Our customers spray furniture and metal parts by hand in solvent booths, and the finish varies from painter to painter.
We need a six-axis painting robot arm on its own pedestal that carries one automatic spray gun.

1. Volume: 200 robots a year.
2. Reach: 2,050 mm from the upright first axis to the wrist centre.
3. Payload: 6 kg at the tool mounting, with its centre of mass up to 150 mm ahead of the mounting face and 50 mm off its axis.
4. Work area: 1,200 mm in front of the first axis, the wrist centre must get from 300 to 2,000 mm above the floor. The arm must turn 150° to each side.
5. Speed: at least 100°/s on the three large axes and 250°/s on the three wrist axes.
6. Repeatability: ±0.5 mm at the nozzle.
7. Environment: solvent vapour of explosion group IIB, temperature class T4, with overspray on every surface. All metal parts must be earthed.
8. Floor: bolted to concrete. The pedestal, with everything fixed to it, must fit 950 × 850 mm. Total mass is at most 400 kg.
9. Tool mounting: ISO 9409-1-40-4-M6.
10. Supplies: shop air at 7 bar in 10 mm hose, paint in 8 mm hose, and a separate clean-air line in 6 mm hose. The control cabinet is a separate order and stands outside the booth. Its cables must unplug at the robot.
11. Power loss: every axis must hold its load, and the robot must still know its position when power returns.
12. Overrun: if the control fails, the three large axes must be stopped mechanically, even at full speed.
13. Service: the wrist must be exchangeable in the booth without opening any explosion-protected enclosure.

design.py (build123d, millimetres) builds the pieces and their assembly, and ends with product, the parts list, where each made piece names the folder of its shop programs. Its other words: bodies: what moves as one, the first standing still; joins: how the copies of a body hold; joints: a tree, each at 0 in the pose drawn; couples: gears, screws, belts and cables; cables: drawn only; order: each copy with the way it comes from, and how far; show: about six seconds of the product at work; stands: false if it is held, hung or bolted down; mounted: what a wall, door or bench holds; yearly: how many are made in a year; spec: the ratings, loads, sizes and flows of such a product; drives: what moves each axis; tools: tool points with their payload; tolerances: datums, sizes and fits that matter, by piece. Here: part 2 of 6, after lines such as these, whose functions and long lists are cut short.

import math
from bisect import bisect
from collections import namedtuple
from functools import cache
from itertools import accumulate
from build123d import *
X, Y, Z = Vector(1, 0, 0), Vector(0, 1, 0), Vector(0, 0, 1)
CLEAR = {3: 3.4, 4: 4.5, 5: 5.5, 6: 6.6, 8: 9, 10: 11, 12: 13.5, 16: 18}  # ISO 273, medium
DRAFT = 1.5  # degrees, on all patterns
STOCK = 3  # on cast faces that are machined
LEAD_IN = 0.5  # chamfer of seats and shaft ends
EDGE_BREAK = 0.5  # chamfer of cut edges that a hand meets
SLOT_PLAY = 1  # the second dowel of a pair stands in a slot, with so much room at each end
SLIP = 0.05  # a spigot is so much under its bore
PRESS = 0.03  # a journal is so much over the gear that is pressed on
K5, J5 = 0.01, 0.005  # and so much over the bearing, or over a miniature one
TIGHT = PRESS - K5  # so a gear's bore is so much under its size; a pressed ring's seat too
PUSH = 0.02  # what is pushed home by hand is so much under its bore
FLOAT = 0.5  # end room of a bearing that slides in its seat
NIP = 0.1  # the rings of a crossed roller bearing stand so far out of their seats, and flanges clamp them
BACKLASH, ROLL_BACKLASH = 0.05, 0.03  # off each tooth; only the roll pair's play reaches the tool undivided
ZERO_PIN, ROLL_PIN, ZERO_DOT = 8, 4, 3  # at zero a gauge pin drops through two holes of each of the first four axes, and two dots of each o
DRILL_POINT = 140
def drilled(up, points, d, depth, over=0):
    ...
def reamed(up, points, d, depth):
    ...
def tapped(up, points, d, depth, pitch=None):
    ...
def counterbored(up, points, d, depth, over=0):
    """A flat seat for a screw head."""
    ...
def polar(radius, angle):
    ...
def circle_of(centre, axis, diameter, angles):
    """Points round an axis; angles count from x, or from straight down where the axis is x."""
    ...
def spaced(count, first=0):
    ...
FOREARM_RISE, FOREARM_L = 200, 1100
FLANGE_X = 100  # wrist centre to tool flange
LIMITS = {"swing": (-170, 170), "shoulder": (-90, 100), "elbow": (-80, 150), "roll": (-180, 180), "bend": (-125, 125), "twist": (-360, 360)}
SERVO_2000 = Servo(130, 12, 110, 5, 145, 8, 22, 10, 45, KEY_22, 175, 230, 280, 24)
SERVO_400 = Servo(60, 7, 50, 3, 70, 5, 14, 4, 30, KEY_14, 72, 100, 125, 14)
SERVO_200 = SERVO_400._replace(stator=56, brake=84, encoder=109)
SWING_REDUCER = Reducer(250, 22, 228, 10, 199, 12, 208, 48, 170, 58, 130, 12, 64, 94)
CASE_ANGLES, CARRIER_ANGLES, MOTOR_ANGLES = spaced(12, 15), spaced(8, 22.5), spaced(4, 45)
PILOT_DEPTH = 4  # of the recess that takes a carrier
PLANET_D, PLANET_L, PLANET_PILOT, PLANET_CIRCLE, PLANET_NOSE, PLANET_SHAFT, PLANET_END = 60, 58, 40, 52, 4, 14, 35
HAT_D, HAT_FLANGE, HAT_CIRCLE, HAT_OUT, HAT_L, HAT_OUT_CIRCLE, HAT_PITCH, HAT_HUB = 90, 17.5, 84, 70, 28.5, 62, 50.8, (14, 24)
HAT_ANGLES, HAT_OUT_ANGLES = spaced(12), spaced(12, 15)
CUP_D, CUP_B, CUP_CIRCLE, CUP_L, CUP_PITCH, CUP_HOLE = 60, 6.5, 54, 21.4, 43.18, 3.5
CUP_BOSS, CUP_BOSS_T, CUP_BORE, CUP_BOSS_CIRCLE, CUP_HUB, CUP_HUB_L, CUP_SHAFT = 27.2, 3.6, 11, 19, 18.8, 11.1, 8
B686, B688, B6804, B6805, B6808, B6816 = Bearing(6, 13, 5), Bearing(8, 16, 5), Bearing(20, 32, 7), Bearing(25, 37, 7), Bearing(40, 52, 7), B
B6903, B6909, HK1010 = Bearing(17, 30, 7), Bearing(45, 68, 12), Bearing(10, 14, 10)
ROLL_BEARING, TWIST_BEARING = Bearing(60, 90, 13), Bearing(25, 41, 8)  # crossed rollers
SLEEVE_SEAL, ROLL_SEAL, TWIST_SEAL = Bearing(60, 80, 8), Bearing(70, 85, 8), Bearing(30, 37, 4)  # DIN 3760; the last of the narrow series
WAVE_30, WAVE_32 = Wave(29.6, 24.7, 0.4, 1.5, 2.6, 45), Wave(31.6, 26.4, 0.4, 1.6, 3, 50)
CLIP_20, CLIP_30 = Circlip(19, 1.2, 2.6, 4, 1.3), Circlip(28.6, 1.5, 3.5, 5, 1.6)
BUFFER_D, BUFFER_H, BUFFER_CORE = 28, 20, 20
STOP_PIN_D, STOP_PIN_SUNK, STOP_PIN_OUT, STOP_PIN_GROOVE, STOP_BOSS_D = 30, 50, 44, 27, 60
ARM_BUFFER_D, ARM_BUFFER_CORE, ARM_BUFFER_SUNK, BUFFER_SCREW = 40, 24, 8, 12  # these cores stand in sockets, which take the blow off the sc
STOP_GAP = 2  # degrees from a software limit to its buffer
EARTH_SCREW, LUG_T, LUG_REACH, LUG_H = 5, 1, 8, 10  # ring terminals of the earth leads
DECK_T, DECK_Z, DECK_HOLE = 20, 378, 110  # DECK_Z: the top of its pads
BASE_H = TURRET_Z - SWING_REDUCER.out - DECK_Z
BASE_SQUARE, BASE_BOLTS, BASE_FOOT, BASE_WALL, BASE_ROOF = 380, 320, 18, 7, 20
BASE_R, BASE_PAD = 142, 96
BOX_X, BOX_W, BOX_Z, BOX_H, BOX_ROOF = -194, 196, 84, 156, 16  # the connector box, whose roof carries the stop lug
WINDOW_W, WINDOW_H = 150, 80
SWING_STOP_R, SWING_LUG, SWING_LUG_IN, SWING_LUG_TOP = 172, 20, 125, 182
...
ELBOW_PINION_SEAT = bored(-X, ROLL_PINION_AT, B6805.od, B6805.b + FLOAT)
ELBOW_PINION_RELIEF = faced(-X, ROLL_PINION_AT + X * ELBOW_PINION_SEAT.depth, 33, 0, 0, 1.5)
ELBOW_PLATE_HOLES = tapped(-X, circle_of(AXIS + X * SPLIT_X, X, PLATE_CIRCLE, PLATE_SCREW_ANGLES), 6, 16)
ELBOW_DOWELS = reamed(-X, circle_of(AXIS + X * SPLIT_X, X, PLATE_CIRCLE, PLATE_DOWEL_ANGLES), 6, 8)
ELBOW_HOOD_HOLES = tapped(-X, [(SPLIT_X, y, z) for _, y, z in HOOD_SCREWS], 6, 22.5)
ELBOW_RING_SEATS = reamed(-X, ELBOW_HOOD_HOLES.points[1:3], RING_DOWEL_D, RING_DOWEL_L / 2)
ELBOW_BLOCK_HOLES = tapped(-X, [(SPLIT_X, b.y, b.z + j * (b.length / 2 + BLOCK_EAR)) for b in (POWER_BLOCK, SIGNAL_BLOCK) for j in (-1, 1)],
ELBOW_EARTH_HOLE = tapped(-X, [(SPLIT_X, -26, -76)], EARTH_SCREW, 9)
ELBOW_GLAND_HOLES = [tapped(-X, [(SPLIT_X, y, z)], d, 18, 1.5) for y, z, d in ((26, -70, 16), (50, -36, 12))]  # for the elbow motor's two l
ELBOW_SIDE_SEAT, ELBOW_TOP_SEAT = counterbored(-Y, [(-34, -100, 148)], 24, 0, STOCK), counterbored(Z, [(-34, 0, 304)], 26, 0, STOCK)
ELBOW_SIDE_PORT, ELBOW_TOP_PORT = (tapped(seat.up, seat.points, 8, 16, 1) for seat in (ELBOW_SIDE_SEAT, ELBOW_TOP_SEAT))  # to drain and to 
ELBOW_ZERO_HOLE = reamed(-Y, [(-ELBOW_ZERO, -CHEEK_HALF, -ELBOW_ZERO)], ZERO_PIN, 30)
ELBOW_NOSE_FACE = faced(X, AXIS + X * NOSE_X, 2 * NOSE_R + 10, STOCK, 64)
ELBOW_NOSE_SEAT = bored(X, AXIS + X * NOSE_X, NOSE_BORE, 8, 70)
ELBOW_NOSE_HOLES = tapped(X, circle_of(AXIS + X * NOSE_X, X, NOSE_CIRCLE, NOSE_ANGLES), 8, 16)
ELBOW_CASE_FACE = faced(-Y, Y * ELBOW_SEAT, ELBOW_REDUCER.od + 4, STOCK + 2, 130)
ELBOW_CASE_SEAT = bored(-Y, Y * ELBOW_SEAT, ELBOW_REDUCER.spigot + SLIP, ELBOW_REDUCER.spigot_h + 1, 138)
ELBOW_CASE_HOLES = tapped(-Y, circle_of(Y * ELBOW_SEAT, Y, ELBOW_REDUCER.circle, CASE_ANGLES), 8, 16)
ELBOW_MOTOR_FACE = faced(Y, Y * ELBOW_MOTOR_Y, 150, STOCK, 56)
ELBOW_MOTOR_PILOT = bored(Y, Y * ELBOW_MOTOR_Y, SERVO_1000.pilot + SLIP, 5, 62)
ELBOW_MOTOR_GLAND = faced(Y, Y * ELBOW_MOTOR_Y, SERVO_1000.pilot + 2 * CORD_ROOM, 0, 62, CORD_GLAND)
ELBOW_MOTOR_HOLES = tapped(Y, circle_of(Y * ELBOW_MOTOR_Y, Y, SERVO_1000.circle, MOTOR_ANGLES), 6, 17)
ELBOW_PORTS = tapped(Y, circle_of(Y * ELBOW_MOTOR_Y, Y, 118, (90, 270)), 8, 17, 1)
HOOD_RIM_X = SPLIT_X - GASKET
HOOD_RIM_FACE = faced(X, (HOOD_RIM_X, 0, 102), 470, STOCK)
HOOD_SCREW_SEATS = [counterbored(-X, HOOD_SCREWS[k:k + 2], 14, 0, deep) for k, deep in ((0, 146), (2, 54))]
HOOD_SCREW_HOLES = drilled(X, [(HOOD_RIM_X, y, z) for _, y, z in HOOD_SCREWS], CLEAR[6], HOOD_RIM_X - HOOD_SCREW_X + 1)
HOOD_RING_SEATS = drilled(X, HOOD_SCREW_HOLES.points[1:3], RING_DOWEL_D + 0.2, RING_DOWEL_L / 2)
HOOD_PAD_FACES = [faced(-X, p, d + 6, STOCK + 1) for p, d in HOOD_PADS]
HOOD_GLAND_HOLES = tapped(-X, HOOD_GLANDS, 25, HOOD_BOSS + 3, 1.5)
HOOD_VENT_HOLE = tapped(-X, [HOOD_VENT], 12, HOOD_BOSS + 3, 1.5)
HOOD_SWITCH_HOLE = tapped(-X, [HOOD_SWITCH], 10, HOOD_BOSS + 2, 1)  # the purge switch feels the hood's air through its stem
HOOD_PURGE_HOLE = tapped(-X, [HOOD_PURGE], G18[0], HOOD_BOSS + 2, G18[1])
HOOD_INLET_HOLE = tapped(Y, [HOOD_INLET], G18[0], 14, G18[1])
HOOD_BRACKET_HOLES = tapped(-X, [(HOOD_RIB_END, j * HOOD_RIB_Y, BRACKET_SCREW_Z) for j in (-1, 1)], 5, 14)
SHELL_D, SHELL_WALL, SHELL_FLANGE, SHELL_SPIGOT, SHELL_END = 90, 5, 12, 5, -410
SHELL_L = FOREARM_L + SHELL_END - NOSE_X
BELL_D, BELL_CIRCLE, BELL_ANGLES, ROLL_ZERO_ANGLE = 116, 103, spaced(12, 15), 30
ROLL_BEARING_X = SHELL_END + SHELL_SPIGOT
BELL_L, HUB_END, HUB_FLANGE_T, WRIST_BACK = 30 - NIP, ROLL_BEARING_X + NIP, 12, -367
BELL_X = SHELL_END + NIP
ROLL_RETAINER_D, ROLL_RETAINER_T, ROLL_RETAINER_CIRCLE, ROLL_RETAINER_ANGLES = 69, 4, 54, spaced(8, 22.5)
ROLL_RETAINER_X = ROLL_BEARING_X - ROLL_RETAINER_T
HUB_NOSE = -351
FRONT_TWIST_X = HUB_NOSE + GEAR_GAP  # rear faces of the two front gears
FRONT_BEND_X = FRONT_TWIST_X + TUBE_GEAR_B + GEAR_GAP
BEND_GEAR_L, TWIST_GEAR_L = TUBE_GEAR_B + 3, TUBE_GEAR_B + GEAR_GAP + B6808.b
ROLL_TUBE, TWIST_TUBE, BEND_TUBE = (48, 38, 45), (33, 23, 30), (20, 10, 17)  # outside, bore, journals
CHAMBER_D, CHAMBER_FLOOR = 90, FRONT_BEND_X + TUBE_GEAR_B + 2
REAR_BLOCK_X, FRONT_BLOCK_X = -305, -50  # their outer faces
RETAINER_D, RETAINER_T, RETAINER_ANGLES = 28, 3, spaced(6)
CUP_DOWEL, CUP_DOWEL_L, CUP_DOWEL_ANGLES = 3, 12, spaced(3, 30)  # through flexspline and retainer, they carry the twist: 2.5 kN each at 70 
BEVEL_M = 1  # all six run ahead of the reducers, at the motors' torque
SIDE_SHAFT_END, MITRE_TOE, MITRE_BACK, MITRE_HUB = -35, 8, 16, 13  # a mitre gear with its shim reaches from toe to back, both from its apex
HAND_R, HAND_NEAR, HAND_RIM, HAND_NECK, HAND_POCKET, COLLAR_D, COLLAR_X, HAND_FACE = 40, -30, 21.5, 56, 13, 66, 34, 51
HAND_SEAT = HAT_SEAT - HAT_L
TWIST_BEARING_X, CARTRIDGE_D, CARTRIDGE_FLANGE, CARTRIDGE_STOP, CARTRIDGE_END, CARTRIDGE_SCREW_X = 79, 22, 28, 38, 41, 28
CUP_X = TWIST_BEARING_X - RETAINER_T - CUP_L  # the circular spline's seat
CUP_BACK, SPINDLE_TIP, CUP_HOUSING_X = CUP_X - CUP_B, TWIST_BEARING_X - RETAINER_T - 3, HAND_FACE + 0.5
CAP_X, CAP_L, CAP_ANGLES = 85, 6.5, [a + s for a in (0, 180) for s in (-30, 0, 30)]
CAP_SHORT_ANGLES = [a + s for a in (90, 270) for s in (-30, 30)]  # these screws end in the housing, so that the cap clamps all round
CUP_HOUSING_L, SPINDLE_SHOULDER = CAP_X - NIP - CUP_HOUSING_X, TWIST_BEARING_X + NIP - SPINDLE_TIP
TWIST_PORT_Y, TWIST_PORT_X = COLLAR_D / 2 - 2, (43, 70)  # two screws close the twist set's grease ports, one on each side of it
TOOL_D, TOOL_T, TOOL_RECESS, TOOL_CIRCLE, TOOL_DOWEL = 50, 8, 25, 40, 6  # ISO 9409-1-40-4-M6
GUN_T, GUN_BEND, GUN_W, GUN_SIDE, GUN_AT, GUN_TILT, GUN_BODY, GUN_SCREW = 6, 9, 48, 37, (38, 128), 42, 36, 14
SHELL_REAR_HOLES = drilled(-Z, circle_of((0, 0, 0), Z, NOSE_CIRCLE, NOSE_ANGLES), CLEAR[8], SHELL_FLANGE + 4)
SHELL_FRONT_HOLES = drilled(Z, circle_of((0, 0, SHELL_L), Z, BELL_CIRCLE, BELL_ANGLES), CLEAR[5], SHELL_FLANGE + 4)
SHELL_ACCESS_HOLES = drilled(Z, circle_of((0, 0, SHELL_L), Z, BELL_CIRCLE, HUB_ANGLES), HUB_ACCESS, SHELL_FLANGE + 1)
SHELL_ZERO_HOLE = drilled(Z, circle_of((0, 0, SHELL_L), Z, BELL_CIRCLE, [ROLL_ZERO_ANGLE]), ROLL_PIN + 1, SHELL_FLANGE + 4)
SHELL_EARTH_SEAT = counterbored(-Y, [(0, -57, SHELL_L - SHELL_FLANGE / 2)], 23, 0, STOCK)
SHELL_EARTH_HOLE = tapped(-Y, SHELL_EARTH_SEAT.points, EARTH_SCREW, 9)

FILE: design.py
HAND_SCREW_SEATS = counterbored(-Y, circle_of(Y * -10, Y, HAT_OUT_CIRCLE, HAT_OUT_ANGLES[1:-1]), 6.5, 0, -10 - HAND_NEAR)
HAND_SCREW_HOLES = drilled(Y, [(p.X, HAND_SEAT, p.Z) for p in HAND_SCREW_SEATS.points], CLEAR[3], HAND_SEAT + 10.5)
HAND_SET_HOLE = tapped(-Y, [(CARTRIDGE_SCREW_X, HAND_NEAR, 0)], 5, -HAND_NEAR - CARTRIDGE_D / 2 + 2)
HAND_PORT = tapped(-Y, [(-4, HAND_NEAR + HAND_POCKET, 0)], 8, 22, 1)
HAND_EARTH_HOLE = tapped(-Y, [(-4, HAND_NEAR + HAND_POCKET - 1.5, 12)], EARTH_SCREW, 9)  # on a pad in the pocket
HAND_TWIST_PORT_SEAT = counterbored(-Y, [(TWIST_PORT_X[0], -TWIST_PORT_Y, 0)], 11, 0, 3)
HAND_TWIST_PORT_WAY, HAND_TWIST_PORT = drilled(-Y, HAND_TWIST_PORT_SEAT.points, 4.2, 18), tapped(-Y, HAND_TWIST_PORT_SEAT.points, 5, 9)
CUP_HOUSING_HOLES = drilled(Z, circle_of((0, 0, CUP_HOUSING_L), Z, CUP_CIRCLE, CAP_ANGLES), CLEAR[3], CAP_X - CUP_X + 1)
CUP_HOUSING_CAP_HOLES = tapped(Z, circle_of((0, 0, CUP_HOUSING_L), Z, CUP_CIRCLE, CAP_SHORT_ANGLES), 3, 8)
CUP_HOUSING_PORT_SEAT = counterbored(Y, [(0, TWIST_PORT_Y, TWIST_PORT_X[1] - CUP_HOUSING_X)], 11, 0, 2)
CUP_HOUSING_PORT = tapped(Y, CUP_HOUSING_PORT_SEAT.points, 5, 10.5)
CUP_HOUSING_DOT = drilled(Y, [(0, COLLAR_D / 2, 6)], ZERO_DOT, 1)
CAP_SEATS = counterbored(Z, circle_of((0, 0, CAP_L), Z, CUP_CIRCLE, CAP_ANGLES + CAP_SHORT_ANGLES), 6, 3.2)
CAP_HOLES = drilled(Z, CAP_SEATS.points, CLEAR[3], CAP_L + 1)
CAP_DOT = drilled(Z, [(0, TOOL_D / 2 + 3, CAP_L)], ZERO_DOT, 1)
SPINDLE_L = FLANGE_X - SPINDLE_TIP
SPINDLE_CUP_HOLES = tapped(-Z, circle_of((0, 0, SPINDLE_SHOULDER), Z, CUP_BOSS_CIRCLE, RETAINER_ANGLES), 3, 10.5)
SPINDLE_DOWELS = drilled(-Z, circle_of((0, 0, SPINDLE_SHOULDER), Z, CUP_BOSS_CIRCLE, CUP_DOWEL_ANGLES), CUP_DOWEL, 7)  # reamed to their floors
SPINDLE_FLUTES = counterbored(Z, circle_of((0, 0, SPINDLE_L - TOOL_T - 0.5), Z, CUP_CIRCLE, CAP_ANGLES + CAP_SHORT_ANGLES), 6.5, 0, TOOL_T + 0.5)  # let the cap's screws past the rim
SPINDLE_DOT = drilled(Y, [(0, TOOL_D / 2, SPINDLE_L - TOOL_T / 2)], ZERO_DOT, 1)
TOOL_HOLES = tapped(Z, circle_of((0, 0, SPINDLE_L), Z, TOOL_CIRCLE, MOTOR_ANGLES), 6, TOOL_T + 2.5)
TOOL_DOWEL_HOLE = reamed(Z, circle_of((0, 0, SPINDLE_L), Z, TOOL_CIRCLE, [270]), TOOL_DOWEL, TOOL_T + 1)
GUN_SCREWS = [(GUN_AT[0] + dx, GUN_AT[1] + dz) for dx, dz in (polar(j * GUN_SCREW, 90 + GUN_TILT) for j in (-1, 1))]

# ---------------------------------------------------------------- Turned pieces: (diameter, length) from z = 0, outside and inside; grooves: (diameter, from, width)
Turned = namedtuple("Turned", "outside inside grooves", defaults=((), ()))


def tip(module, teeth):
    return module * (teeth + 2)


TUBE_TIP, PINION_TIP = tip(TUBE_M, TUBE_GEAR_Z), tip(TUBE_M, PINION_Z)
SLEEVE_L = SLEEVE_TOP - DECK_Z - BASE_H + BASE_ROOF
SLEEVE = Turned([(SLEEVE_FIT + 2 * PRESS, BASE_ROOF), (SLEEVE_SEAL.d, SLEEVE_L - BASE_ROOF)], [(SLEEVE_BORE, SLEEVE_L)])
STOP_PIN = Turned([(STOP_PIN_D - SLIP, STOP_PIN_SUNK + STOP_PIN_OUT), (BUFFER_CORE, BUFFER_H)], (), [(STOP_PIN_GROOVE, STOP_PIN_SUNK - STOP_SCREW_Z - STOP_SCREW / 2 - 0.1, STOP_SCREW + 0.2)])
SWING_GEAR_L = GEAR_BEARING_Z - GEAR_Z + B6816.b
SWING_GEAR = Turned([(tip(SWING_M, SWING_GEAR_Z), GEAR_B), (86, GEAR_BEARING_Z - GEAR_Z - GEAR_B), (B6816.d, B6816.b)], [(GEAR_BORE, SWING_GEAR_L)])
SWING_GEAR_SEATS = counterbored(Z, circle_of((0, 0, GEAR_B), Z, GEAR_CIRCLE, GEAR_ANGLES), 11, 6.5)
SWING_GEAR_HOLES = drilled(Z, SWING_GEAR_SEATS.points, CLEAR[6], GEAR_B + 1)
SWING_PINION = Turned([(38, SWING_PINION_L - SWING_PINION_B), (tip(SWING_M, SWING_PINION_Z), SWING_PINION_B)], [(SERVO_2000.shaft, SWING_PINION_L)])
PINION_B, PINION_HUB = TUBE_GEAR_B + 2, 26
PINION_X = SPLIT_X - PLATE_T + SERVO_400.shoulder  # where the two pinions on motor shafts begin
MIDDLE_HUB = BEND_GEAR_X - 1 - PINION_X
END_PINION = Turned([(PINION_TIP, PINION_B), (PINION_HUB, PINION_L - PINION_B)], [(SERVO_200.shaft, PINION_L)])
MIDDLE_PINION = Turned([(PINION_HUB, MIDDLE_HUB), (PINION_TIP, PINION_B), (PINION_HUB, PINION_L - PINION_B - MIDDLE_HUB)], [(SERVO_400.shaft, PINION_L)])
ROLL_PINION_L = TAIL_BEARING_X - SPLIT_X + 2 * B6805.b  # it runs between two bearings of its own, so the planetary takes torque only
ROLL_PINION = Turned([(B6805.d + K5, B6805.b), (29, ROLL_GEAR_X - 1 - SPLIT_X), (PINION_TIP, PINION_B), (29, ROLL_GEAR_L - PINION_B + 1), (B6805.d + K5, B6805.b)], [(PLANET_SHAFT, 38), (20, ROLL_PINION_L - 38)])
ROLL_GEAR = Turned([(TUBE_TIP, TUBE_GEAR_B), (62, ROLL_GEAR_L - TUBE_GEAR_B - 2), (52, 2)], [(B6808.od, B6808.b + FLOAT), (ROLL_TUBE[2] - TIGHT, ROLL_GEAR_L - B6808.b - FLOAT)])  # warmed to 130 C, it slides on by hand
TWIST_GEAR = Turned([(TUBE_TIP, TUBE_GEAR_B), (43, GEAR_GAP), (B6808.d + K5, B6808.b)], [(TWIST_TUBE[2], TWIST_GEAR_L)])
BEND_GEAR = Turned([(TUBE_TIP, TUBE_GEAR_B), (22, BEND_GEAR_L - TUBE_GEAR_B)], [(BEND_TUBE[2], BEND_GEAR_L)])
BEND_SIDE_L, TWIST_SIDE_L = REAR_BLOCK_X - FRONT_BEND_X, TUBE_GEAR_B + GEAR_GAP - FLOAT
BEND_SIDE_GEAR = Turned([(PINION_TIP, TUBE_GEAR_B), (28, BEND_SIDE_L - TUBE_GEAR_B - 1), (24, 1)], [(B6804.d - TIGHT, BEND_SIDE_L)])
TWIST_SIDE_GEAR = Turned([(PINION_TIP, TUBE_GEAR_B), (19, TWIST_SIDE_L - TUBE_GEAR_B)], [(HK1010.d - PRESS, TWIST_SIDE_L)])
# the tubes' ends, from the elbow axis
ROLL_TUBE_X = (ROLL_GEAR_X + B6808.b + 2, TAIL_BEARING_X + B6909.b, FOREARM_L + ROLL_RETAINER_X, FOREARM_L + HUB_NOSE - B6808.b - 2)
TWIST_TUBE_X = (TWIST_GEAR_X - 4, TWIST_GEAR_X + TWIST_GEAR_L, FOREARM_L + HUB_NOSE - B6808.b, FOREARM_L + FRONT_TWIST_X + TUBE_GEAR_B + 4)
BEND_TUBE_X = (SPLIT_X - B6903.b, BEND_GEAR_X + TUBE_GEAR_B, FOREARM_L + FRONT_BEND_X, FOREARM_L + FRONT_BEND_X + BEND_GEAR_L + B6903.b)


def tube(sizes, ends, rear, grooves=()):
    """rear: what its rear journal has over its size."""
    (od, bore, journal), (a, b, c, d) = sizes, ends
    return Turned([(journal + rear, b - a), (od, c - b), (journal + K5, d - c)], [(bore, d - a)], grooves)


# In the elbow the bend and twist gears slide on by hand. So does the roll gear at 130 degrees C; a puller reaches it through the three pinion ways
ROLL_SHAFT, BEND_SHAFT = tube(ROLL_TUBE, ROLL_TUBE_X, K5), tube(BEND_TUBE, BEND_TUBE_X, -PUSH)
TWIST_SHAFT = tube(TWIST_TUBE, TWIST_TUBE_X, -PUSH, [(CLIP_30.groove, z, CLIP_30.slot) for z in (4 - CLIP_30.slot, TWIST_TUBE_X[3] - TWIST_TUBE_X[0] - 4)])
# middles of the key seats, along each shaft
ROLL_KEYS = (17, ROLL_TUBE_X[3] - ROLL_TUBE_X[0] - 24)
TWIST_KEYS = (14, TWIST_TUBE_X[3] - TWIST_TUBE_X[0] - 14)
BEND_KEYS = (13.5, BEND_TUBE_X[3] - BEND_TUBE_X[0] - 13.5)
BELL_SEAT = ROLL_BEARING_X + ROLL_BEARING.b - BELL_X  # the shell's spigot clamps the outer ring
BELL = Turned([(BELL_D, BELL_L)], [(ROLL_BEARING.od, BELL_SEAT), (80, BELL_L - BELL_SEAT - ROLL_SEAL.b), (ROLL_SEAL.od, ROLL_SEAL.b)])
HUB_L, HUB_SEAT = HUB_NOSE - HUB_END, ROLL_BEARING_X + ROLL_BEARING.b - HUB_END
ROLL_HUB = Turned([(ROLL_BEARING.d, HUB_SEAT), (ROLL_SEAL.d, WRIST_BACK - HUB_FLANGE_T - HUB_END - HUB_SEAT), (BELL_D, HUB_FLANGE_T), (CHAMBER_D - SLIP, 4), (64, HUB_NOSE - WRIST_BACK - 4)],
                  [(ROLL_TUBE[2] - TIGHT, HUB_L - B6808.b), (B6808.od - K5, B6808.b)])
ROLL_RETAINER = Turned([(ROLL_RETAINER_D, ROLL_RETAINER_T)], [(ROLL_TUBE[2] + 0.2, ROLL_RETAINER_T)])
MOTOR_PLATE = Turned([(PLATE_D, PLATE_T)], [(0, PLATE_T - B6903.b - WAVE_30.high), (B6903.od + PUSH, B6903.b + WAVE_30.high)])  # the bend tube's rear bearing floats on a wave washer
SIDE_L = SIDE_SHAFT_END - FRONT_BEND_X
SIDE_SHAFT = Turned([(B6804.d + K5, BEND_SIDE_L + B6804.b), (23, FRONT_BLOCK_X - REAR_BLOCK_X - 2 * B6804.b), (B6804.d + K5, SIDE_SHAFT_END - FRONT_BLOCK_X + B6804.b)],
                    [(HK1010.od - TIGHT, HK1010.b), (11, SIDE_L - HK1010.b)])
SIDE_KEYS = (16, SIDE_L - 7.5)
MITRE_JOURNAL, MITRE_KEY = (B686.d + J5, MITRE_BACK + B686.b - MITRE_TOE), (MITRE_BACK - MITRE_TOE) / 2  # for a mitre gear and the bearing behind it; its key, from the shaft's end
INNER_L, IDLER_L = -MITRE_TOE - FRONT_TWIST_X, SIDE_Y - 2 * MITRE_TOE
INNER_SHAFT, INNER_KEY = Turned([(HK1010.d, INNER_L - MITRE_JOURNAL[1]), MITRE_JOURNAL]), 8
IDLER, IDLER_KEYS = Turned([MITRE_JOURNAL, (8.5, IDLER_L - 2 * MITRE_JOURNAL[1]), MITRE_JOURNAL]), (MITRE_KEY, IDLER_L - MITRE_KEY)
INPUT_L = CUP_X - 0.4 - MITRE_TOE
INPUT_SHAFT = Turned([(MITRE_JOURNAL[0], MITRE_BACK - MITRE_TOE), (B688.d + J5, CARTRIDGE_END - MITRE_BACK), (10.5, CUP_X - CUP_HUB_L - CARTRIDGE_END), (CUP_SHAFT - PUSH, CUP_HUB_L - 0.4)])
INPUT_END_HOLE = tapped(Z, [(0, 0, INPUT_L)], 3, 8)
CARTRIDGE_L, CARTRIDGE_GROOVE = CARTRIDGE_END - MITRE_BACK, CARTRIDGE_D - 2
CARTRIDGE = Turned([(CARTRIDGE_D - PUSH, CARTRIDGE_STOP - MITRE_BACK), (CARTRIDGE_FLANGE, CARTRIDGE_END - CARTRIDGE_STOP)], [(B688.od - J5, B688.b), (13.5, CARTRIDGE_L - 2 * B688.b), (B688.od - J5, B688.b)],
                   [(CARTRIDGE_GROOVE, CARTRIDGE_SCREW_X - MITRE_BACK - 2.6, 5.2)])
RETAINER = Turned([(RETAINER_D, RETAINER_T)], [(CUP_BORE + PUSH, RETAINER_T)])
SPINDLE = Turned([(CUP_BORE - PUSH, SPINDLE_SHOULDER), (TWIST_BEARING.d, TWIST_BEARING.b - NIP), (TWIST_SEAL.d, FLANGE_X - TOOL_T - TWIST_BEARING_X - TWIST_BEARING.b), (TOOL_D, TOOL_T)], [(0, SPINDLE_L - 6), (TOOL_RECESS, 6)])
CUP_SHOULDER = 2.5  # behind the flange bearing
CUP_HOUSING = Turned([(COLLAR_D, CUP_HOUSING_L)], [(CUP_D + PUSH, CUP_X - CUP_HOUSING_X), (45, TWIST_BEARING_X - CUP_SHOULDER - CUP_X), (38, CUP_SHOULDER), (TWIST_BEARING.od, CAP_X - NIP - TWIST_BEARING_X)])
CAP_SEAT = TWIST_BEARING_X + TWIST_BEARING.b - CAP_X
CAP = Turned([(COLLAR_D, CAP_L)], [(TWIST_BEARING.od, CAP_SEAT), (TWIST_SEAL.od, CAP_L - CAP_SEAT)])


# ---------------------------------------------------------------- Sketch and feature helpers
def outline(corners):
    """A face from corners (x, y) or (x, y, radius)."""
    runs = []
    for before, corner, after in zip([corners[-1], *corners], corners, [*corners[1:], corners[0]]):
        at, radius = Vector(corner[:2]), corner[2] if len(corner) > 2 else 0
        back, on = (Vector(before[:2]) - at).normalized(), (Vector(after[:2]) - at).normalized()
        half = math.radians(back.get_angle(on)) / 2
        reach, sag = radius / math.tan(half), radius / math.sin(half) - radius
        runs.append([at + back * reach, at + (back + on).normalized() * sag, at + on * reach] if radius else [at])
    edges = []
    for run, following in zip(runs, [*runs[1:], runs[0]]):
        if len(run) == 3:
            edges.append(Edge.make_three_point_arc(*run))
        if (following[0] - run[-1]).length > 1e-6:
            edges.append(Edge.make_line(run[-1], following[0]))
    face = Face(Wire(edges))
    return face if face.normal_at().Z > 0 else -face


def oblong(x0, x1, y0, y1, radius=0):
    return outline([(x0, y0, radius), (x1, y0, radius), (x1, y1, radius), (x0, y1, radius)])


def toward(origin, axis):
    """The place whose z points along axis."""
    return Plane(origin, x_dir=-Z if abs(axis.X) > 0.9 else X, z_dir=axis).location


def spun(corners, origin=(0, 0, 0), axis=Z):
    """A solid of revolution from corners (radius, height[, corner radius])."""
    return toward(origin, axis) * Solid.revolve(Plane.XZ * outline(corners), 360, Axis.Z)


def boss(origin, axis, d, height, edge=0):
    """A round boss that narrows by twice the draft."""
    return spun([(0, 0), (d / 2, 0), (d / 2 - height * math.tan(math.radians(2 * DRAFT)), height, edge), (0, height)], origin, axis)


def drafted(face, height, edge=0, taper=DRAFT):
    """A face drawn out along its normal with draft, its far edge rounded."""
    with BuildPart() as block:
        extrude(face, amount=height, taper=taper)
        if edge:
            fillet(block.faces().sort_by(Axis((0, 0, 0), face.normal_at()))[-1].edges(), edge)
    return block.part.solid()


def slab(face, near, far, edge=0):
    """A side view (x, z) drawn to both sides of the parting, y = 0."""
    side = Plane.XZ * face
    return drafted(side, -near, edge).fuse(drafted(-side, far, edge))


def cutter(cut):
    """What one of a feature's holes takes away, as corners (radius, height)."""
    r, top, floor = cut.d / 2, cut.over + 0.2, -cut.depth
    point = lambda radius, z: [(radius, z), (0, z - radius / math.tan(math.radians(DRILL_POINT / 2)))]
    if cut.kind == "drill":
        return [(0, top), (r, top), *point(r, floor)]
    if cut.kind == "ream":
        return [(0, top), (r, top), (r, floor), (r - 0.1, floor), *point(r - 0.1, floor - 1)]
    if cut.kind == "tap":
        core = r - cut.pitch / 2
        return [(0, top), (r, top), (r, floor), (core, floor), *point(core, floor - 2 * cut.pitch)]
    inner = cut.cored / 2 if cut.kind in ("ring", "groove") else 0
    if cut.kind in ("bore", "ring"):
        return [(inner, top), (r + LEAD_IN + top, top), (r, -LEAD_IN), (r, floor), (inner, floor)]
    return [(inner, top), (r, top), (r, floor), (inner, floor)]


def machine(*cuts):
    """Takes the features out of the part being built, in their order."""
    for cut in cuts:
        add([spun(cutter(cut), point, cut.up) for point in cut.points], mode=Mode.SUBTRACT)


def round_hole(dowels):
    """The hole for the first of two dowels."""
    return dowels._replace(points=dowels.points[:1])


def dowel_slot(dowels, inset=0):
    """The outline of the slot for the second, which points at the first."""
    (first, second), r = dowels.points, (dowels.d + PUSH) / 2 - inset
    return Plane(second, x_dir=first - second, z_dir=dowels.up) * oblong(-r - SLOT_PLAY, r + SLOT_PLAY, -r, r, r)


def flank(steps, outward):
    """Corners (radius, z) along a turned outside (1) or bore (-1), with a chamfer on each edge that stands out."""
    ends = [0, *accumulate(length for _, length in steps)]
    radii = [-outward * math.inf, *(d / 2 for d, _ in steps), -outward * math.inf]
    corners = []
    for k in range(len(steps)):
        r, small = radii[k + 1], LEAD_IN if steps[k][1] > 1.5 else 0
        first, last = (small if r and outward * (r - other) > LEAD_IN else 0 for other in (radii[k], radii[k + 2]))
        corners += [(r - outward * first, ends[k]), (r, ends[k] + first)] if first else [(r, ends[k])]
        corners += [(r, ends[k + 1] - last), (r - outward * last, ends[k + 1])] if last else [(r, ends[k + 1])]
    return corners


def turn(piece):
    """Revolves a turned piece into the part being built."""
    outside = flank(piece.outside, 1)
    inside = flank(piece.inside, -1) if piece.inside else [(0, 0), (0, outside[-1][1])]
    revolve(Plane.XZ * outline(outside + inside[::-1]), Axis.Z)
    for d, z, width in piece.grooves:
        revolve(Plane.XZ * oblong(d / 2, d / 2 + 3, z, z + width), Axis.Z, mode=Mode.SUBTRACT)


def keyway_top(bore, key):
    return bore / 2 + key.h - key.sunk + 0.2


def keyway(bore, key, z0, z1):
    """Broaches a hub toward +x."""
    extrude(Pos(0, 0, z0) * oblong(0, keyway_top(bore, key), -key.w / 2, key.w / 2), amount=z1 - z0, mode=Mode.SUBTRACT)


def key_place(d, key, z):
    return Pos(d / 2 - key.sunk, 0, z) * Rot(0, 90, 0)


def key_seats(d, key, *middles):
    """Mills a shaft on its +x side."""
    for z in middles:
        extrude(key_place(d, key, z) * oblong(-key.length / 2, key.length / 2, -key.w / 2, key.w / 2, key.w / 2), amount=key.h, mode=Mode.SUBTRACT)


def half_tooth(module, teeth, radius, backlash=BACKLASH):
    """Half the angle of a 20 degree involute tooth at that radius."""
    involute = lambda a: math.tan(a) - a
    pitch, pressure = module * teeth / 2, math.radians(20)
    return math.degrees((math.pi * module / 2 - backlash) / (2 * pitch) + involute(pressure) - involute(math.acos(min(pitch * math.cos(pressure) / radius, 1))))


def hob(module, teeth, z0, z1, backlash=BACKLASH):
    """Cuts spur teeth into the blank being built, with a tooth on +x."""
    pitch = module * teeth / 2
    root, foot, top = pitch - 1.25 * module, pitch - 0.85 * module, pitch + 1.1 * module
    edges = []
    for middle in spaced(teeth):
        at = lambda radius, side, more=0: Vector(*polar(radius, middle + side * (half_tooth(module, teeth, radius, backlash) + more)), z0)
        low = [at(root, side, math.degrees(0.22 * module / root)) for side in (-1, 1)]
        edges += [Edge.make_line(at(top, -1), at(top, 1)), Edge.make_line(low[1], low[0].rotate(Axis.Z, 360 / teeth))]
        for side, end in zip((-1, 1), low):
            hollow = Z.cross(at(foot, side) - end).normalized() * (-side * 0.045 * module)
            edges += [Edge.make_three_point_arc(end, (end + at(foot, side)) / 2 + hollow, at(foot, side)), Edge.make_three_point_arc(at(foot, side), at(pitch, side), at(top, side))]
    extrude(Face(Wire.make_circle(top + module, Plane.XY.offset(z0)), [Wire(edges)]), amount=z1 - z0, dir=Z, mode=Mode.SUBTRACT)


def bevel_blank(gear, hub):
    """A straight bevel gear with its apex at the origin and a tooth on +x; hub: the corners that close its section, from the toe inward and round to the heel."""
    cone = math.atan2(gear.teeth, gear.mate)
    heel = BEVEL_M * math.hypot(gear.teeth, gear.mate) / 2
    toe, virtual = 1 - gear.face / heel, gear.teeth / math.cos(cone)
    at = lambda height, size=1: (size * (heel * math.sin(cone) + height * math.cos(cone)), size * (heel * math.cos(cone) - height * math.sin(cone)))
    revolve(Plane.XZ * outline([at(-1.5 * BEVEL_M), at(BEVEL_M), at(BEVEL_M, toe), at(-1.5 * BEVEL_M, toe), *hub(at(-1.5 * BEVEL_M, toe), at(-1.5 * BEVEL_M))]), Axis.Z)
    side = []
    for height in (BEVEL_M * h for h in (-1.2, -0.5, 0, 0.5, 1.2)):
        radius, z = at(height)
        side.append((*polar(radius, 180 / gear.teeth - half_tooth(BEVEL_M, virtual, BEVEL_M * virtual / 2 + height) / math.cos(cone)), z))
    gap = [Vector(p) for p in side] + [Vector(x, -y, z) for x, y, z in side[::-1]]
    normal = Vector(math.sin(cone), 0, math.cos(cone))
    small, large = ([p * (size * heel / p.dot(normal)) for p in gap] for size in (toe - 0.03, 1.03))
    flanks = [(small[k - 1], small[k], large[k], large[k - 1]) for k in range(len(gap))]
    one = Solid(Shell([Face(Wire.make_polygon(corners)) for corners in (small, large, *flanks)]))
    add([Rot(0, 0, a) * one for a in spaced(gear.teeth, 180 / gear.teeth)], mode=Mode.SUBTRACT)


def pierce(points, d):
    """Through holes along z in a flat piece."""
    add([Pos(p[0], p[1], -1) * Solid.make_cylinder(d / 2, 30) for p in map(tuple, points)], mode=Mode.SUBTRACT)


# ---------------------------------------------------------------- Lofted bodies
def loft_section(x, y0, y1, z0, z1, n, mid, slope, side):
    """The outline across X at x: y0 to y1 wide at height mid, z0 to z1 high. n: 2 an ellipse, 6 nearly square. Both halves lean in from mid by slope, the draft."""
    y, half, edges = (y0 + y1) / 2, (y1 - y0) / 2, []
    for high in (z1 - mid, z0 - mid):
        lean = min(slope * abs(high), 0.6 * half)
        turns = [k * math.pi / 400 for k in range(401)]
        rise = [abs(math.sin(t)) ** (2 / n) if 0 < k < 400 else 0 for k, t in enumerate(turns)]
        fine = [Vector(x, y + (half - lean * r) * math.copysign(abs(math.cos(t)) ** (2 / n), math.cos(t)), mid + high * r) for t, r in zip(turns, rise)]
        run = [0, *accumulate((b - a).length for a, b in zip(fine, fine[1:]))]
        spots = [(bisect(run, s := run[-1] * k / 12) - 1, s) for k in range(1, 12)]
        points = [fine[0], *(fine[i] + (fine[i + 1] - fine[i]) * ((s - run[i]) / (run[i + 1] - run[i])) for i, s in spots), fine[-1]]
        ways = [Vector(0, -lean, way * high).normalized() * (run[-1] / 12) for way in (1, -1)]
        edges.append(Edge.make_spline(points, ways, parameters=list(range(13)), scale=False))
    return Wire([edges[side < 0], Edge.make_line((x, y0, mid), (x, y1, mid))] if side else edges)


def even(rows):
    """Rows at even steps, on curves that pass through the given ones and never overshoot them."""
    steps = [math.hypot(b[0] - a[0], max(abs(v - u) for u, v in zip(a[1:5], b[1:5]))) for a, b in zip(rows, rows[1:])]
    rates = [[(v - u) / h for u, v in zip(a, b)] for a, b, h in zip(rows, rows[1:], steps)]
    slopes = [rates[0], *([2 * p * q / (p + q) if p * q > 0 else 0 for p, q in zip(a, b)] for a, b in zip(rates, rates[1:])), rates[-1]]
    out, count = [], 20
    for i in range(count):
        s, k = i * sum(steps) / (count - 1), 0
        while k < len(steps) - 1 and s > steps[k]:
            s, k = s - steps[k], k + 1
        t, h = s / steps[k], steps[k]
        out.append([(1 + 2 * t) * (1 - t) ** 2 * a + t * (1 - t) ** 2 * h * p + t * t * (3 - 2 * t) * b + t * t * (t - 1) * h * q for a, b, p, q in zip(rows[k], rows[k + 1], slopes[k], slopes[k + 1])])
    return out


def lofted(rows, wall=0.0, side=0, at=Plane.XY):
    """A smooth solid along X through rows (x, y0, y1, z0, z1, n, mid); with wall, the room inside it."""
    rows = [(x, y0 + wall, y1 - wall, z0 + wall, z1 - wall, n, mid) for x, y0, y1, z0, z1, n, mid in rows]
    return Solid.make_loft([at * loft_section(*r, math.tan(math.radians(DRAFT)), side) for r in even(rows)])

# ---------------------------------------------------------------- Castings: the body as moulded, its cored rooms, and the machined piece
@cache
def base_body():
    half, top = BASE_SQUARE / 2, BASE_H + PILOT_DEPTH + STOCK
    with BuildPart() as body:
        add(drafted(Pos(0, 0, -STOCK) * oblong(-half, half, -half, half, 30), BASE_FOOT + STOCK, 3))
        add(spun([(0, 0), (BASE_R + 14, 0), (BASE_R + 14, BASE_FOOT - 2), (BASE_R, BASE_FOOT + 6, 8), (BASE_R - 6, BASE_H - 22, 24), (BASE_PAD + 1, BASE_H - 4, 5), (BASE_PAD, top), (0, top)]))
        add(drafted(Pos(0, 0, -STOCK) * oblong(BOX_X - 5, -60, -BOX_W / 2 - 4, BOX_W / 2 + 4, 10), BOX_H + STOCK, 5))
        add(drafted(Pos(0, 0, BOX_H - 4) * oblong(BOX_X - 1, -SWING_LUG_IN, -SWING_LUG / 2 - 0.5, SWING_LUG / 2 + 0.5, 5), SWING_LUG_TOP - BOX_H + 4, 2))  # stop lug
        add(drafted(Pos(0, 0, DRAIN_Z - 8) * oblong(-DRAIN_RIB / 2 - 2, DRAIN_RIB / 2 + 2, BASE_PAD - 12, DRAIN_Y + 2, 4), 17, 2))  # boss of the drain plug
    return body.part


@cache
def base_rooms():
    inner, roof = BASE_R - BASE_WALL, BASE_H - BASE_ROOF - 2
    with BuildPart() as room:
        add(spun([(0, -STOCK), (inner, -STOCK), (inner - 6, BASE_H - 27, 18), (88, BASE_H - 11, 3), (80, roof, 3), (25, roof), (24, BASE_H + 40), (0, BASE_H + 40)]))
        add(drafted(Pos(0, 0, BASE_FOOT - 8) * oblong(BOX_X + 15, -70, -BOX_W / 2 + 4, BOX_W / 2 - 4, 8), BOX_H - BOX_ROOF - BASE_FOOT + 8, 6))
        add(drafted(-(Pos(0, 0, BASE_H) * oblong(-DRAIN_RIB / 2, DRAIN_RIB / 2, 70, BASE_R, 4)), BASE_ROOF + 5, 2), mode=Mode.SUBTRACT)  # rib round the drain
        extrude(Plane.YZ.offset(BOX_X - 40) * oblong(-WINDOW_W / 2, WINDOW_W / 2, BOX_Z - WINDOW_H / 2, BOX_Z + WINDOW_H / 2, 8), amount=70)
    return [room.part]


def make_base():
    with BuildPart() as base:
        add(base_body())
        add(base_rooms(), mode=Mode.SUBTRACT)
        machine(BASE_UNDERSIDE, BASE_CARRIER_SEATS, BASE_DOWELS)
        machine(BASE_TOP, BASE_PILOT, BASE_SLEEVE_SEAT, BASE_CARRIER_HOLES, BASE_ZERO_HOLE, BASE_BOLT_SEATS, BASE_BOLT_HOLES)
        machine(BASE_GALLERY, BASE_DRAIN_DROP, BASE_DRAIN_SEAT, BASE_DRAIN_WAY, BASE_DRAIN_PORT)
        machine(BASE_BOX_FACE, BASE_PANEL_HOLES)
    return base.part


def stop_lugs(centre, cheek, radius, ends):
    """Two blocks that stand out from a cheek, each with a flat face square to the buffer's way; ends: the buffer's least and greatest angle."""
    near, draft = ARM_BUFFER_D / 2, (-LUG_Y - cheek) * math.tan(math.radians(DRAFT))
    far, inner = near + LUG_L, radius - LUG_W / 2 + 1
    first, last = near - LUG_ROOT - 4, far + LUG_ROOT + 4
    plan = [(inner, first, 5), (inner + LUG_W, first, 5), (inner + LUG_W - LUG_LEAN, last, 5), (inner - LUG_LEAN, last, 5)]
    flanks = [(first - 1, 0), (first - 1, -cheek), (near - draft, -cheek, LUG_ROOT), (near, LUG_Y, 2), (far, LUG_Y, 4), (far + draft, -cheek, LUG_ROOT), (last + 1, -cheek), (last + 1, 0)]
    lugs = []
    for side, end in zip((-1, 1), ends):
        with BuildPart() as lug:
            add(drafted(-outline([(r, side * t, corner) for r, t, corner in plan]), 1 - LUG_Y))
            extrude(Plane.YZ * outline([(side * t, *rest) for t, *rest in flanks]), amount=2 * radius, dir=X, mode=Mode.INTERSECT)
        lugs.append(toward(centre, Y) * Rot(0, 0, end + side * STOP_GAP) * lug.part)
    return lugs


def side_boss(seat):
    """Under a seat; its end is drafted both ways."""
    return spun([(0, -12), (seat.d / 2, -12), (seat.d / 2 - 1.5, STOCK - 1, 1), (0, STOCK)], seat.points[0], seat.up)


def barrel_outline(inset, foot):
    """The shoulder barrel on its neck, from the side."""
    centre, r = Vector(SHOULDER.X, SHOULDER.Z), BARREL_R - inset
    touch = []
    for x, turn_by in ((NECK_FRONT - inset, 1), (NECK_REAR + inset, -1)):
        way = Vector(x, foot) - centre
        touch.append((x, foot, centre + way.normalized().rotate(Axis.Z, turn_by * math.degrees(math.acos(r / way.length))) * r))
    (x1, _, front), (x0, _, rear) = touch
    return Face(Wire([Edge.make_line((x0, foot), (x1, foot)), Edge.make_line((x1, foot), front), Edge.make_three_point_arc(front, centre + Vector(0, r), rear), Edge.make_line(rear, (x0, foot))]))


@cache
def turret_body():
    fall = 2 * DISC_R * math.tan(math.radians(1.1))
    with BuildPart() as body:
        add(spun([(0, -STOCK), (BEAD_R, -STOCK), (BEAD_R, BEAD_H, 2), (DISC_R, BEAD_H + 2, 2), (DISC_R, DISC_CROWN + 1, DISC_EDGE + 6), (0, DISC_CROWN + 1)]))
        extrude(Plane.YZ * outline([(0, DISC_CROWN), (2 * DISC_R, DISC_CROWN - fall), (0, 2 * DISC_CROWN), (-2 * DISC_R, DISC_CROWN - fall)]), amount=DISC_R, both=True, mode=Mode.SUBTRACT)  # draft of the deck
        add(slab(barrel_outline(0, 50), -BARREL_HALF, BARREL_HALF, 5))
        fillet(body.edges(Select.NEW), NECK_ROOT)
        add(slab(outline(GUSSET), -GUSSET_T / 2, GUSSET_T / 2, 3))
        add(side_boss(TURRET_STOP_SEAT))
        add(stop_lugs(SHOULDER, BARREL_HALF, SHOULDER_STOP_R, [limit - 90 - SHOULDER_STOP_AT for limit in LIMITS["shoulder"]]))
    return body.part


@cache
def turret_rooms():
    ceiling, skirt, ring = DISC_DECK - 9, DISC_R - DISC_WALL, SWING_REDUCER.od / 2
    motor = Vector(SWING_MOTOR.X, SWING_MOTOR.Y, 0)
    with BuildPart() as under:
        add(spun([(ring + 1, -STOCK), (skirt, -STOCK), (skirt, ceiling, DISC_EDGE - 4), (101, ceiling, 6), (101, 40, 6), (ring, 25, 4)]))  # behind the skirt
        add([spun([(0, 6), (54, 6, 6), (56, ceiling - 6, 6), (84, ceiling - 4, 3), (84, DISC_DECK), (0, DISC_DECK)], motor), boss((SWING_STOP_R, 0, ceiling + 2), -Z, STOP_BOSS_D + 6, ceiling + 2 + STOCK)], mode=Mode.SUBTRACT)
        add(boss((SWING_STOP_R, 0, -STOCK), Z, TURRET_STOP_SOCKET.cored + 3, STOP_PIN_SUNK, 4))  # the stop pin's socket
        add(spun([(0, -STOCK), (94, -STOCK), (94, ceiling, 6), (59, ceiling, 3), (58, GEAR_BEARING_Z - STOCK), (33, GEAR_BEARING_Z - STOCK), (33, DISC_CROWN + 30), (0, DISC_CROWN + 30)]))  # gear chamber
        add(spun([(0, 15), (48, 15, 6), (50, DISC_CROWN + 30), (0, DISC_CROWN + 30)], motor).cut(Pos(0, 0, 44) * Solid.make_cylinder(58, 26)))  # pinion pocket
        add([boss(p, -Z, 22, 18, 3) for p in TURRET_SWING_HOLES.points + TURRET_SWING_ZERO.points], mode=Mode.SUBTRACT)  # under the motor screws and the zero pin
    floor, seat = SHOULDER_SEAT + 25, SHOULDER_MOTOR_Y
    with BuildPart() as dish:
        add(drafted(-(Plane.XZ.offset(-floor) * barrel_outline(BARREL_WALL + 4, DISC_CROWN + 6)), BARREL_HALF - floor + NECK_ROOT / 2, taper=-0.5))
        add(spun([(0, floor - 1), (100, floor - 1), (93, floor + 8, 6), (91, seat + STOCK, 3), (0, seat + STOCK)], SHOULDER, Y), mode=Mode.SUBTRACT)
    grease = spun([(0, -BARREL_HALF - 30), (84, -BARREL_HALF - 30), (86, -BARREL_HALF), (84, seat - 18, 6), (51, seat - 18), (51, seat + 10), (0, seat + 10)], SHOULDER, Y)
    return [under.part, dish.part.fuse(grease)]


def make_turret():
    with BuildPart() as turret:
        add(turret_body())
        add(turret_rooms(), mode=Mode.SUBTRACT)
        machine(TURRET_UNDERSIDE, TURRET_CASE_SEAT, TURRET_BOSS_FACE, TURRET_BEARING_SEAT, TURRET_BEARING_RELIEF, TURRET_SEAL_SEAT, TURRET_CASE_HOLES)
        machine(TURRET_STOP_SOCKET, TURRET_STOP_SEAT, TURRET_STOP_HOLE)
        extrude(Pos(0, 0, DISC_DECK) * oblong(-DISC_R, DECK_STEP_X, -DISC_R, DISC_R), amount=DISC_CROWN - DISC_DECK + 1, mode=Mode.SUBTRACT)
        machine(TURRET_SWING_PILOT, TURRET_SWING_GLAND, TURRET_SWING_HOLES, TURRET_GUARD_HOLES, TURRET_SWING_PORT, TURRET_POST_HOLE, TURRET_CLIP_SEAT, TURRET_CLIP_HOLE, TURRET_TRIGGER_HOLES)
        machine(TURRET_EARTH_HOLE, TURRET_GUN_EARTH_HOLE, TURRET_GRIP_HOLES, TURRET_SWING_ZERO)
        machine(TURRET_SHOULDER_FACE, TURRET_SHOULDER_SEAT, TURRET_SHOULDER_HOLES, TURRET_SHOULDER_ZERO)
        machine(TURRET_MOTOR_FACE, TURRET_MOTOR_PILOT, TURRET_MOTOR_GLAND, TURRET_MOTOR_HOLES, TURRET_SHOULDER_PORTS)
    return turret.part


ARM_PLANE = Plane((0, ARM_PARTING, 0), x_dir=X, z_dir=Y)
PORT_MOUTHS = [(Vector(x, ARM_PARTING, z), math.copysign(1, z) * Z) for x, z in ARM_PORTS]  # each with the way out


@cache
def arm_body():
    lean, top = HUB_HALF * math.tan(math.radians(DRAFT)), ARM_FACE + PILOT_DEPTH + STOCK
    with BuildPart() as body:
        add(lofted(ARM_ROWS, at=ARM_PLANE))
        for hub in HUBS:
            centre = Vector(hub.x, ARM_PARTING, 0)
            add(spun([(0, -HUB_HALF), (hub.r - lean, -HUB_HALF, HUB_EDGE), (hub.r, 0), (hub.r - lean, HUB_HALF, HUB_EDGE), (0, HUB_HALF)], centre, Y))
            add(boss(centre + Y * 30, Y, hub.reducer.carrier + 24, top - ARM_PARTING - 30))
            fillet(body.edges(Select.NEW), HUB_ROOT)
            add(boss((hub.x, top, 0), -Y, hub.relief, top - ARM_FACE + HUB_RELIEF, 3), mode=Mode.SUBTRACT)
        add([boss(p - Y * 24, Y, ARM_BUFFER_D + 6, 24 + STOCK) for p in ARM_BUFFER_SEATS.points])
        add(boss(ARM_ZERO_HOLES.points[1] - Y * 30, Y, 24, 30, 2))
        add([boss(p + Y * 16, -Y, 26, 16 + STOCK) for p in ARM_CLIP_SEATS.points])
        add([boss(mouth - out * 36, out, PORT_D + 16, 36, 2) for mouth, out in PORT_MOUTHS])
    return body.part


@cache
def arm_rooms():
    with BuildPart() as room:
        add(lofted(ARM_ROWS, ARM_WALL, at=ARM_PLANE))
        for hub in HUBS:
            centre, r, half = Vector(hub.x, ARM_PARTING, 0), hub.r - ARM_WALL - 1, HUB_HALF - ARM_WALL - 1
            add(spun([(0, -HUB_HALF - 40), (hub.opening / 2 - 3, -HUB_HALF - 40), (hub.opening / 2, -half + 3), (r, -half + 3, 8), (r, half, 8), (0, half)], centre, Y))
            add(boss(centre + Y * HUB_HALF, -Y, hub.reducer.carrier + 6, ARM_PARTING + HUB_HALF - ARM_FACE + HUB_FLANGE + 2, 4), mode=Mode.SUBTRACT)
        add([boss(p, -Y, 36, 24, 3) for p in ARM_BUFFER_SEATS.points] + [boss(p, -Y, 20, 16, 3) for p in ARM_ZERO_HOLES.points], mode=Mode.SUBTRACT)
        add([toward(mouth - out * 22, out) * Solid.make_cylinder(PORT_D / 2, 62) for mouth, out in PORT_MOUTHS])
    return [room.part]


def make_lower_arm():
    with BuildPart() as arm:
        add(arm_body())
        add(arm_rooms(), mode=Mode.SUBTRACT)
        machine(*ARM_BOSS_FACES, *ARM_PILOTS, *ARM_CARRIER_HOLES, ARM_BUFFER_SEATS, *ARM_BUFFER_SOCKETS, ARM_BUFFER_HOLES, ARM_ZERO_HOLES)
        machine(*ARM_COVER_FACES, *ARM_CARRIER_SEATS, *ARM_COVER_HOLES, ARM_GREASE_SEATS, ARM_GREASE_PORTS, ARM_CLIP_SEATS, ARM_CLIP_HOLES, ARM_EARTH_SEAT, ARM_EARTH_HOLE)
    return arm.part


def casing(wall=0):
    """The gear case, which runs from a rounded square into the round nose."""
    sections = []
    for x, half, corner in CASING_ROWS:
        h, r = half - wall, corner - wall
        low = h * (1 - math.tan(math.radians(DRAFT)))
        sections.append(Pos(AXIS) * Plane.YZ.offset(x).location * outline([(0, h), (-h, low, r), (-h, -low, r), (0, -h), (h, -low, r), (h, low, r)]).outer_wire())
    return Solid.make_loft(sections)


def hood_rim(inset=0):
    """The outline (y, z) in which hood and elbow housing meet."""
    face = outline([(y, z, r) for y, z, r in HOOD_RIM] + [(-y, z, r) for y, z, r in HOOD_RIM[::-1]])
    return Face(face.outer_wire().offset_2d(-inset)) if inset else face


def hood_column(y, z, angle):
    """The outline (y, z) round a hood screw, which runs on into the wall."""
    return Pos(y, z) * Rot(0, 0, angle) * oblong(-HOOD_COLUMN_R, 3 * HOOD_COLUMN_R, -HOOD_COLUMN_R, HOOD_COLUMN_R, HOOD_COLUMN_R)


@cache
def elbow_body():
    back = SPLIT_X + 4
    with BuildPart() as body:
        add(casing())
        add(slab(outline([(back, -CHEEK_R + 2, 14), (CHEEK_R, -CHEEK_R + 2, CHEEK_R - 2), (CHEEK_R, 90, 30), (40, 168, 14), (back, 168, 14)]), -CHEEK_HALF, CHEEK_HALF, 6))
        extrude(Plane.YZ.offset(SPLIT_X - STOCK) * hood_rim(), amount=CASING_BACK + STOCK, dir=X)
        add(spun([(0, 88), (NOSE_R, 88), (NOSE_R, NOSE_X + STOCK), (0, NOSE_X + STOCK)], AXIS, X))
        flush = slab(oblong(back, CHEEK_R + 2, 0, FOREARM_RISE), LUG_Y - 1, 1)  # the front lug ends with the cheek
        add([lug & flush for lug in stop_lugs((0, 0, 0), CHEEK_HALF, ELBOW_STOP_R, [limit + 90 - ELBOW_STOP_AT for limit in LIMITS["elbow"]])])
        add([side_boss(seat) for seat in (ELBOW_SIDE_SEAT, ELBOW_TOP_SEAT)])  # for the two plugs
    return body.part


@cache
def elbow_rooms():
    wall_x = TAIL_BEARING_X - STOCK
    with BuildPart() as gears:
        add(casing(CASING_WALL))
        for x0, x1 in ((SPLIT_X, SPLIT_X + CASING_BACK + 1), (wall_x + 8, wall_x + 16), (NOSE_X - 24, NOSE_X)):  # back, web, nose
            extrude(Plane.YZ.offset(x0) * oblong(-120, 120, 80, 320), amount=x1 - x0, mode=Mode.SUBTRACT)
        add(spun([(0, wall_x), (40, wall_x), (42, wall_x + 10), (40, wall_x + 20, 2), (0, wall_x + 20)], AXIS, X), mode=Mode.SUBTRACT)  # bearing boss
        add(spun([(0, -STOCK), (23.5, -STOCK), (24.5, 7), (23.5, 15, 2), (0, 15)], ROLL_PINION_AT, X), mode=Mode.SUBTRACT)  # and that of the roll pinion
        add([drafted(Plane.YZ.offset(SPLIT_X) * hood_column(*column), 30, 3) for column in HOOD_COLUMNS[:2]], mode=Mode.SUBTRACT)  # behind the hood's upper screws
        add(spun([(0, SPLIT_X - 45), (48, SPLIT_X - 45), (48, SPLIT_X + 20), (31, SPLIT_X + 20), (31, 0), (35, 0), (35, NOSE_X + 45), (0, NOSE_X + 45)], AXIS, X))
        add([toward(p, X) * Solid.make_cylinder(27, 65) for p in circle_of(AXIS + X * (SPLIT_X - 45), X, 2 * SIDE_Y, DRIVE_ANGLES.values())])  # ways for the pinions
    floor, seat, r = ELBOW_SEAT + 24, ELBOW_MOTOR_Y, CHEEK_R - 12
    with BuildPart() as dish:
        add(drafted(-(Plane.XZ.offset(-floor) * outline([(SPLIT_X + 14, -r + 1, 10), (r, -r + 1, r - 1), (r, 88, 30), (SPLIT_X + 14, 88, 10)])), CHEEK_HALF - floor + 6, taper=-0.5))
        add(spun([(0, floor - 1), (83, floor - 1), (77, floor + 8, 6), (72, seat + STOCK, 3), (0, seat + STOCK)], axis=Y), mode=Mode.SUBTRACT)
        add(boss(ELBOW_HOOD_HOLES.points[-1], X, 2 * HOOD_COLUMN_R, 30, 3), mode=Mode.SUBTRACT)
    grease = spun([(0, -CHEEK_HALF - 30), (69, -CHEEK_HALF - 30), (71, -CHEEK_HALF), (66, seat - 13, 6), (31, seat - 13), (31, seat + 10), (0, seat + 10)], axis=Y)
    return [gears.part, dish.part.fuse(grease)]


def make_elbow_housing():
    with BuildPart() as housing:
        add(elbow_body())
        add(elbow_rooms(), mode=Mode.SUBTRACT)
        machine(ELBOW_BACK_FACE, ELBOW_BOSS_FACE, ELBOW_BEARING_SEAT, ELBOW_PLATE_HOLES, ELBOW_DOWELS, ELBOW_HOOD_HOLES, ELBOW_RING_SEATS, ELBOW_BLOCK_HOLES, ELBOW_EARTH_HOLE)
        machine(ELBOW_PINION_FACE, ELBOW_PINION_SEAT, ELBOW_PINION_RELIEF, *ELBOW_GLAND_HOLES)
        machine(ELBOW_NOSE_FACE, ELBOW_NOSE_SEAT, ELBOW_NOSE_HOLES)
        machine(ELBOW_CASE_FACE, ELBOW_CASE_SEAT, ELBOW_CASE_HOLES, ELBOW_ZERO_HOLE, ELBOW_SIDE_SEAT, ELBOW_SIDE_PORT, ELBOW_TOP_SEAT, ELBOW_TOP_PORT)
        machine(ELBOW_MOTOR_FACE, ELBOW_MOTOR_PILOT, ELBOW_MOTOR_GLAND, ELBOW_MOTOR_HOLES, ELBOW_PORTS)
    return housing.part


def hood_form(wall):
    """The hood's outside, or the room that lies a wall inside it."""
    back = Edge.make_three_point_arc(*((x, 0, z) for x, z in HOOD_BACK))
    rim = Plane.YZ.offset(HOOD_RIM_X + STOCK) * hood_rim(wall)
    with BuildPart() as form:
        add(drafted(rim if rim.normal_at().X < 0 else -rim, 230))
        add(toward(back.arc_center - Y * 150, Y) * Solid.make_cylinder(back.radius - wall, 300), mode=Mode.INTERSECT)
        fillet(max(form.faces().filter_by(GeomType.CYLINDER), key=lambda f: f.area).edges(), HOOD_EDGE - wall)
    return form.part


@cache
def hood_body():
    with BuildPart() as body:
        add(hood_form(0))
        for y in (-HOOD_RIB_Y, HOOD_RIB_Y):
            add(drafted(-(Plane.YZ.offset(HOOD_RIM_X + STOCK) * oblong(y - HOOD_RIB_W / 2, y + HOOD_RIB_W / 2, HOOD_RIB_LOW, HOOD_RIB_LOW + 24, 4.5)), HOOD_RIB_L, 2))
        add([boss(Vector(p) + X * (HOOD_BOSS - 1), -X, d + 2, HOOD_BOSS + 1, 1) for p, d in HOOD_PADS])
    return body.part


@cache
def hood_rooms():
    with BuildPart() as room:
        add(hood_form(HOOD_WALL))
        add([drafted(-(Plane.YZ.offset(HOOD_RIM_X + STOCK + 1) * hood_column(*column)), 230, taper=-0.5) for column in HOOD_COLUMNS], mode=Mode.SUBTRACT)
        add([boss(Vector(p) - X * 10, X, d + 8, 10 + HOOD_BOSS, 3) for p, d in HOOD_PADS], mode=Mode.SUBTRACT)
        add(boss(HOOD_INLET, -Y, 22, 12, 3), mode=Mode.SUBTRACT)
    return [room.part]


def make_motor_hood():
    with BuildPart() as hood:
        add(hood_body())
        add(hood_rooms(), mode=Mode.SUBTRACT)
        machine(*HOOD_SCREW_SEATS, *HOOD_PAD_FACES, HOOD_GLAND_HOLES, HOOD_VENT_HOLE, HOOD_SWITCH_HOLE, HOOD_PURGE_HOLE, HOOD_BRACKET_HOLES)
        machine(HOOD_RIM_FACE, HOOD_SCREW_HOLES, HOOD_RING_SEATS, HOOD_INLET_HOLE)
    return hood.part


SHELL_BORE = SHELL_D - 2 * SHELL_WALL
SHELL_ENDS = ((0, -1, 2 * NOSE_R, NOSE_BORE), (SHELL_L, 1, BELL_D, ROLL_BEARING.od))  # flange face, the way it looks, flange, spigot
SHELL_MOUTH, SHELL_SEAT_R = 66, SHELL_D / 2 + 1.5  # the bore at the elbow's end; where the flat behind a flange begins


@cache
def shell_body():
    r, corners = SHELL_D / 2, []
    for z, way, flange, spigot in SHELL_ENDS:
        end = [(0, z + way * (SHELL_SPIGOT + 2)), (spigot / 2 + 2, z + way * (SHELL_SPIGOT + 2)), (flange / 2, z + way * 2), (flange / 2, z - way * (SHELL_FLANGE + 1)), (r + 1.5, z - way * (SHELL_FLANGE + 2)), (r, z - way * 40)]
        corners += end[::-way]
    with BuildPart() as body:
        add(spun(corners))
    return body.part


@cache
def shell_rooms():
    mouth, bore = SHELL_MOUTH / 2, SHELL_BORE / 2
    return [spun([(0, -60), (mouth, -60), (mouth, 6), (bore, 40), (bore, SHELL_L - 20), (bore - 1.5, SHELL_L), (bore - 1.5, SHELL_L + 60), (0, SHELL_L + 60)])]

def make_forearm_shell():
    with BuildPart() as shell:
        add(shell_body())
        add(shell_rooms(), mode=Mode.SUBTRACT)
        for z, way, flange, spigot in SHELL_ENDS:
            r, end = (spigot - SLIP) / 2, z + way * SHELL_SPIGOT
            rim, seat, run = flange / 2 - EDGE_BREAK, z - way * SHELL_FLANGE, 2 * EDGE_BREAK  # both edges of the rim are broken
            add(spun([(0, end), (r - LEAD_IN, end), (r, end - way * LEAD_IN), (r, z), (rim, z), (rim + run, z - way * run), (rim + run, end + way * 5), (0, end + way * 5)]), mode=Mode.SUBTRACT)
            add(spun([(SHELL_SEAT_R, seat), (rim, seat), (rim + run, seat + way * run), (rim + run, seat - way * 4), (SHELL_SEAT_R, seat - way * 4)]), mode=Mode.SUBTRACT)
        machine(SHELL_REAR_HOLES, SHELL_FRONT_HOLES, SHELL_ACCESS_HOLES, SHELL_ZERO_HOLE, SHELL_EARTH_SEAT, SHELL_EARTH_HOLE)
    return shell.part
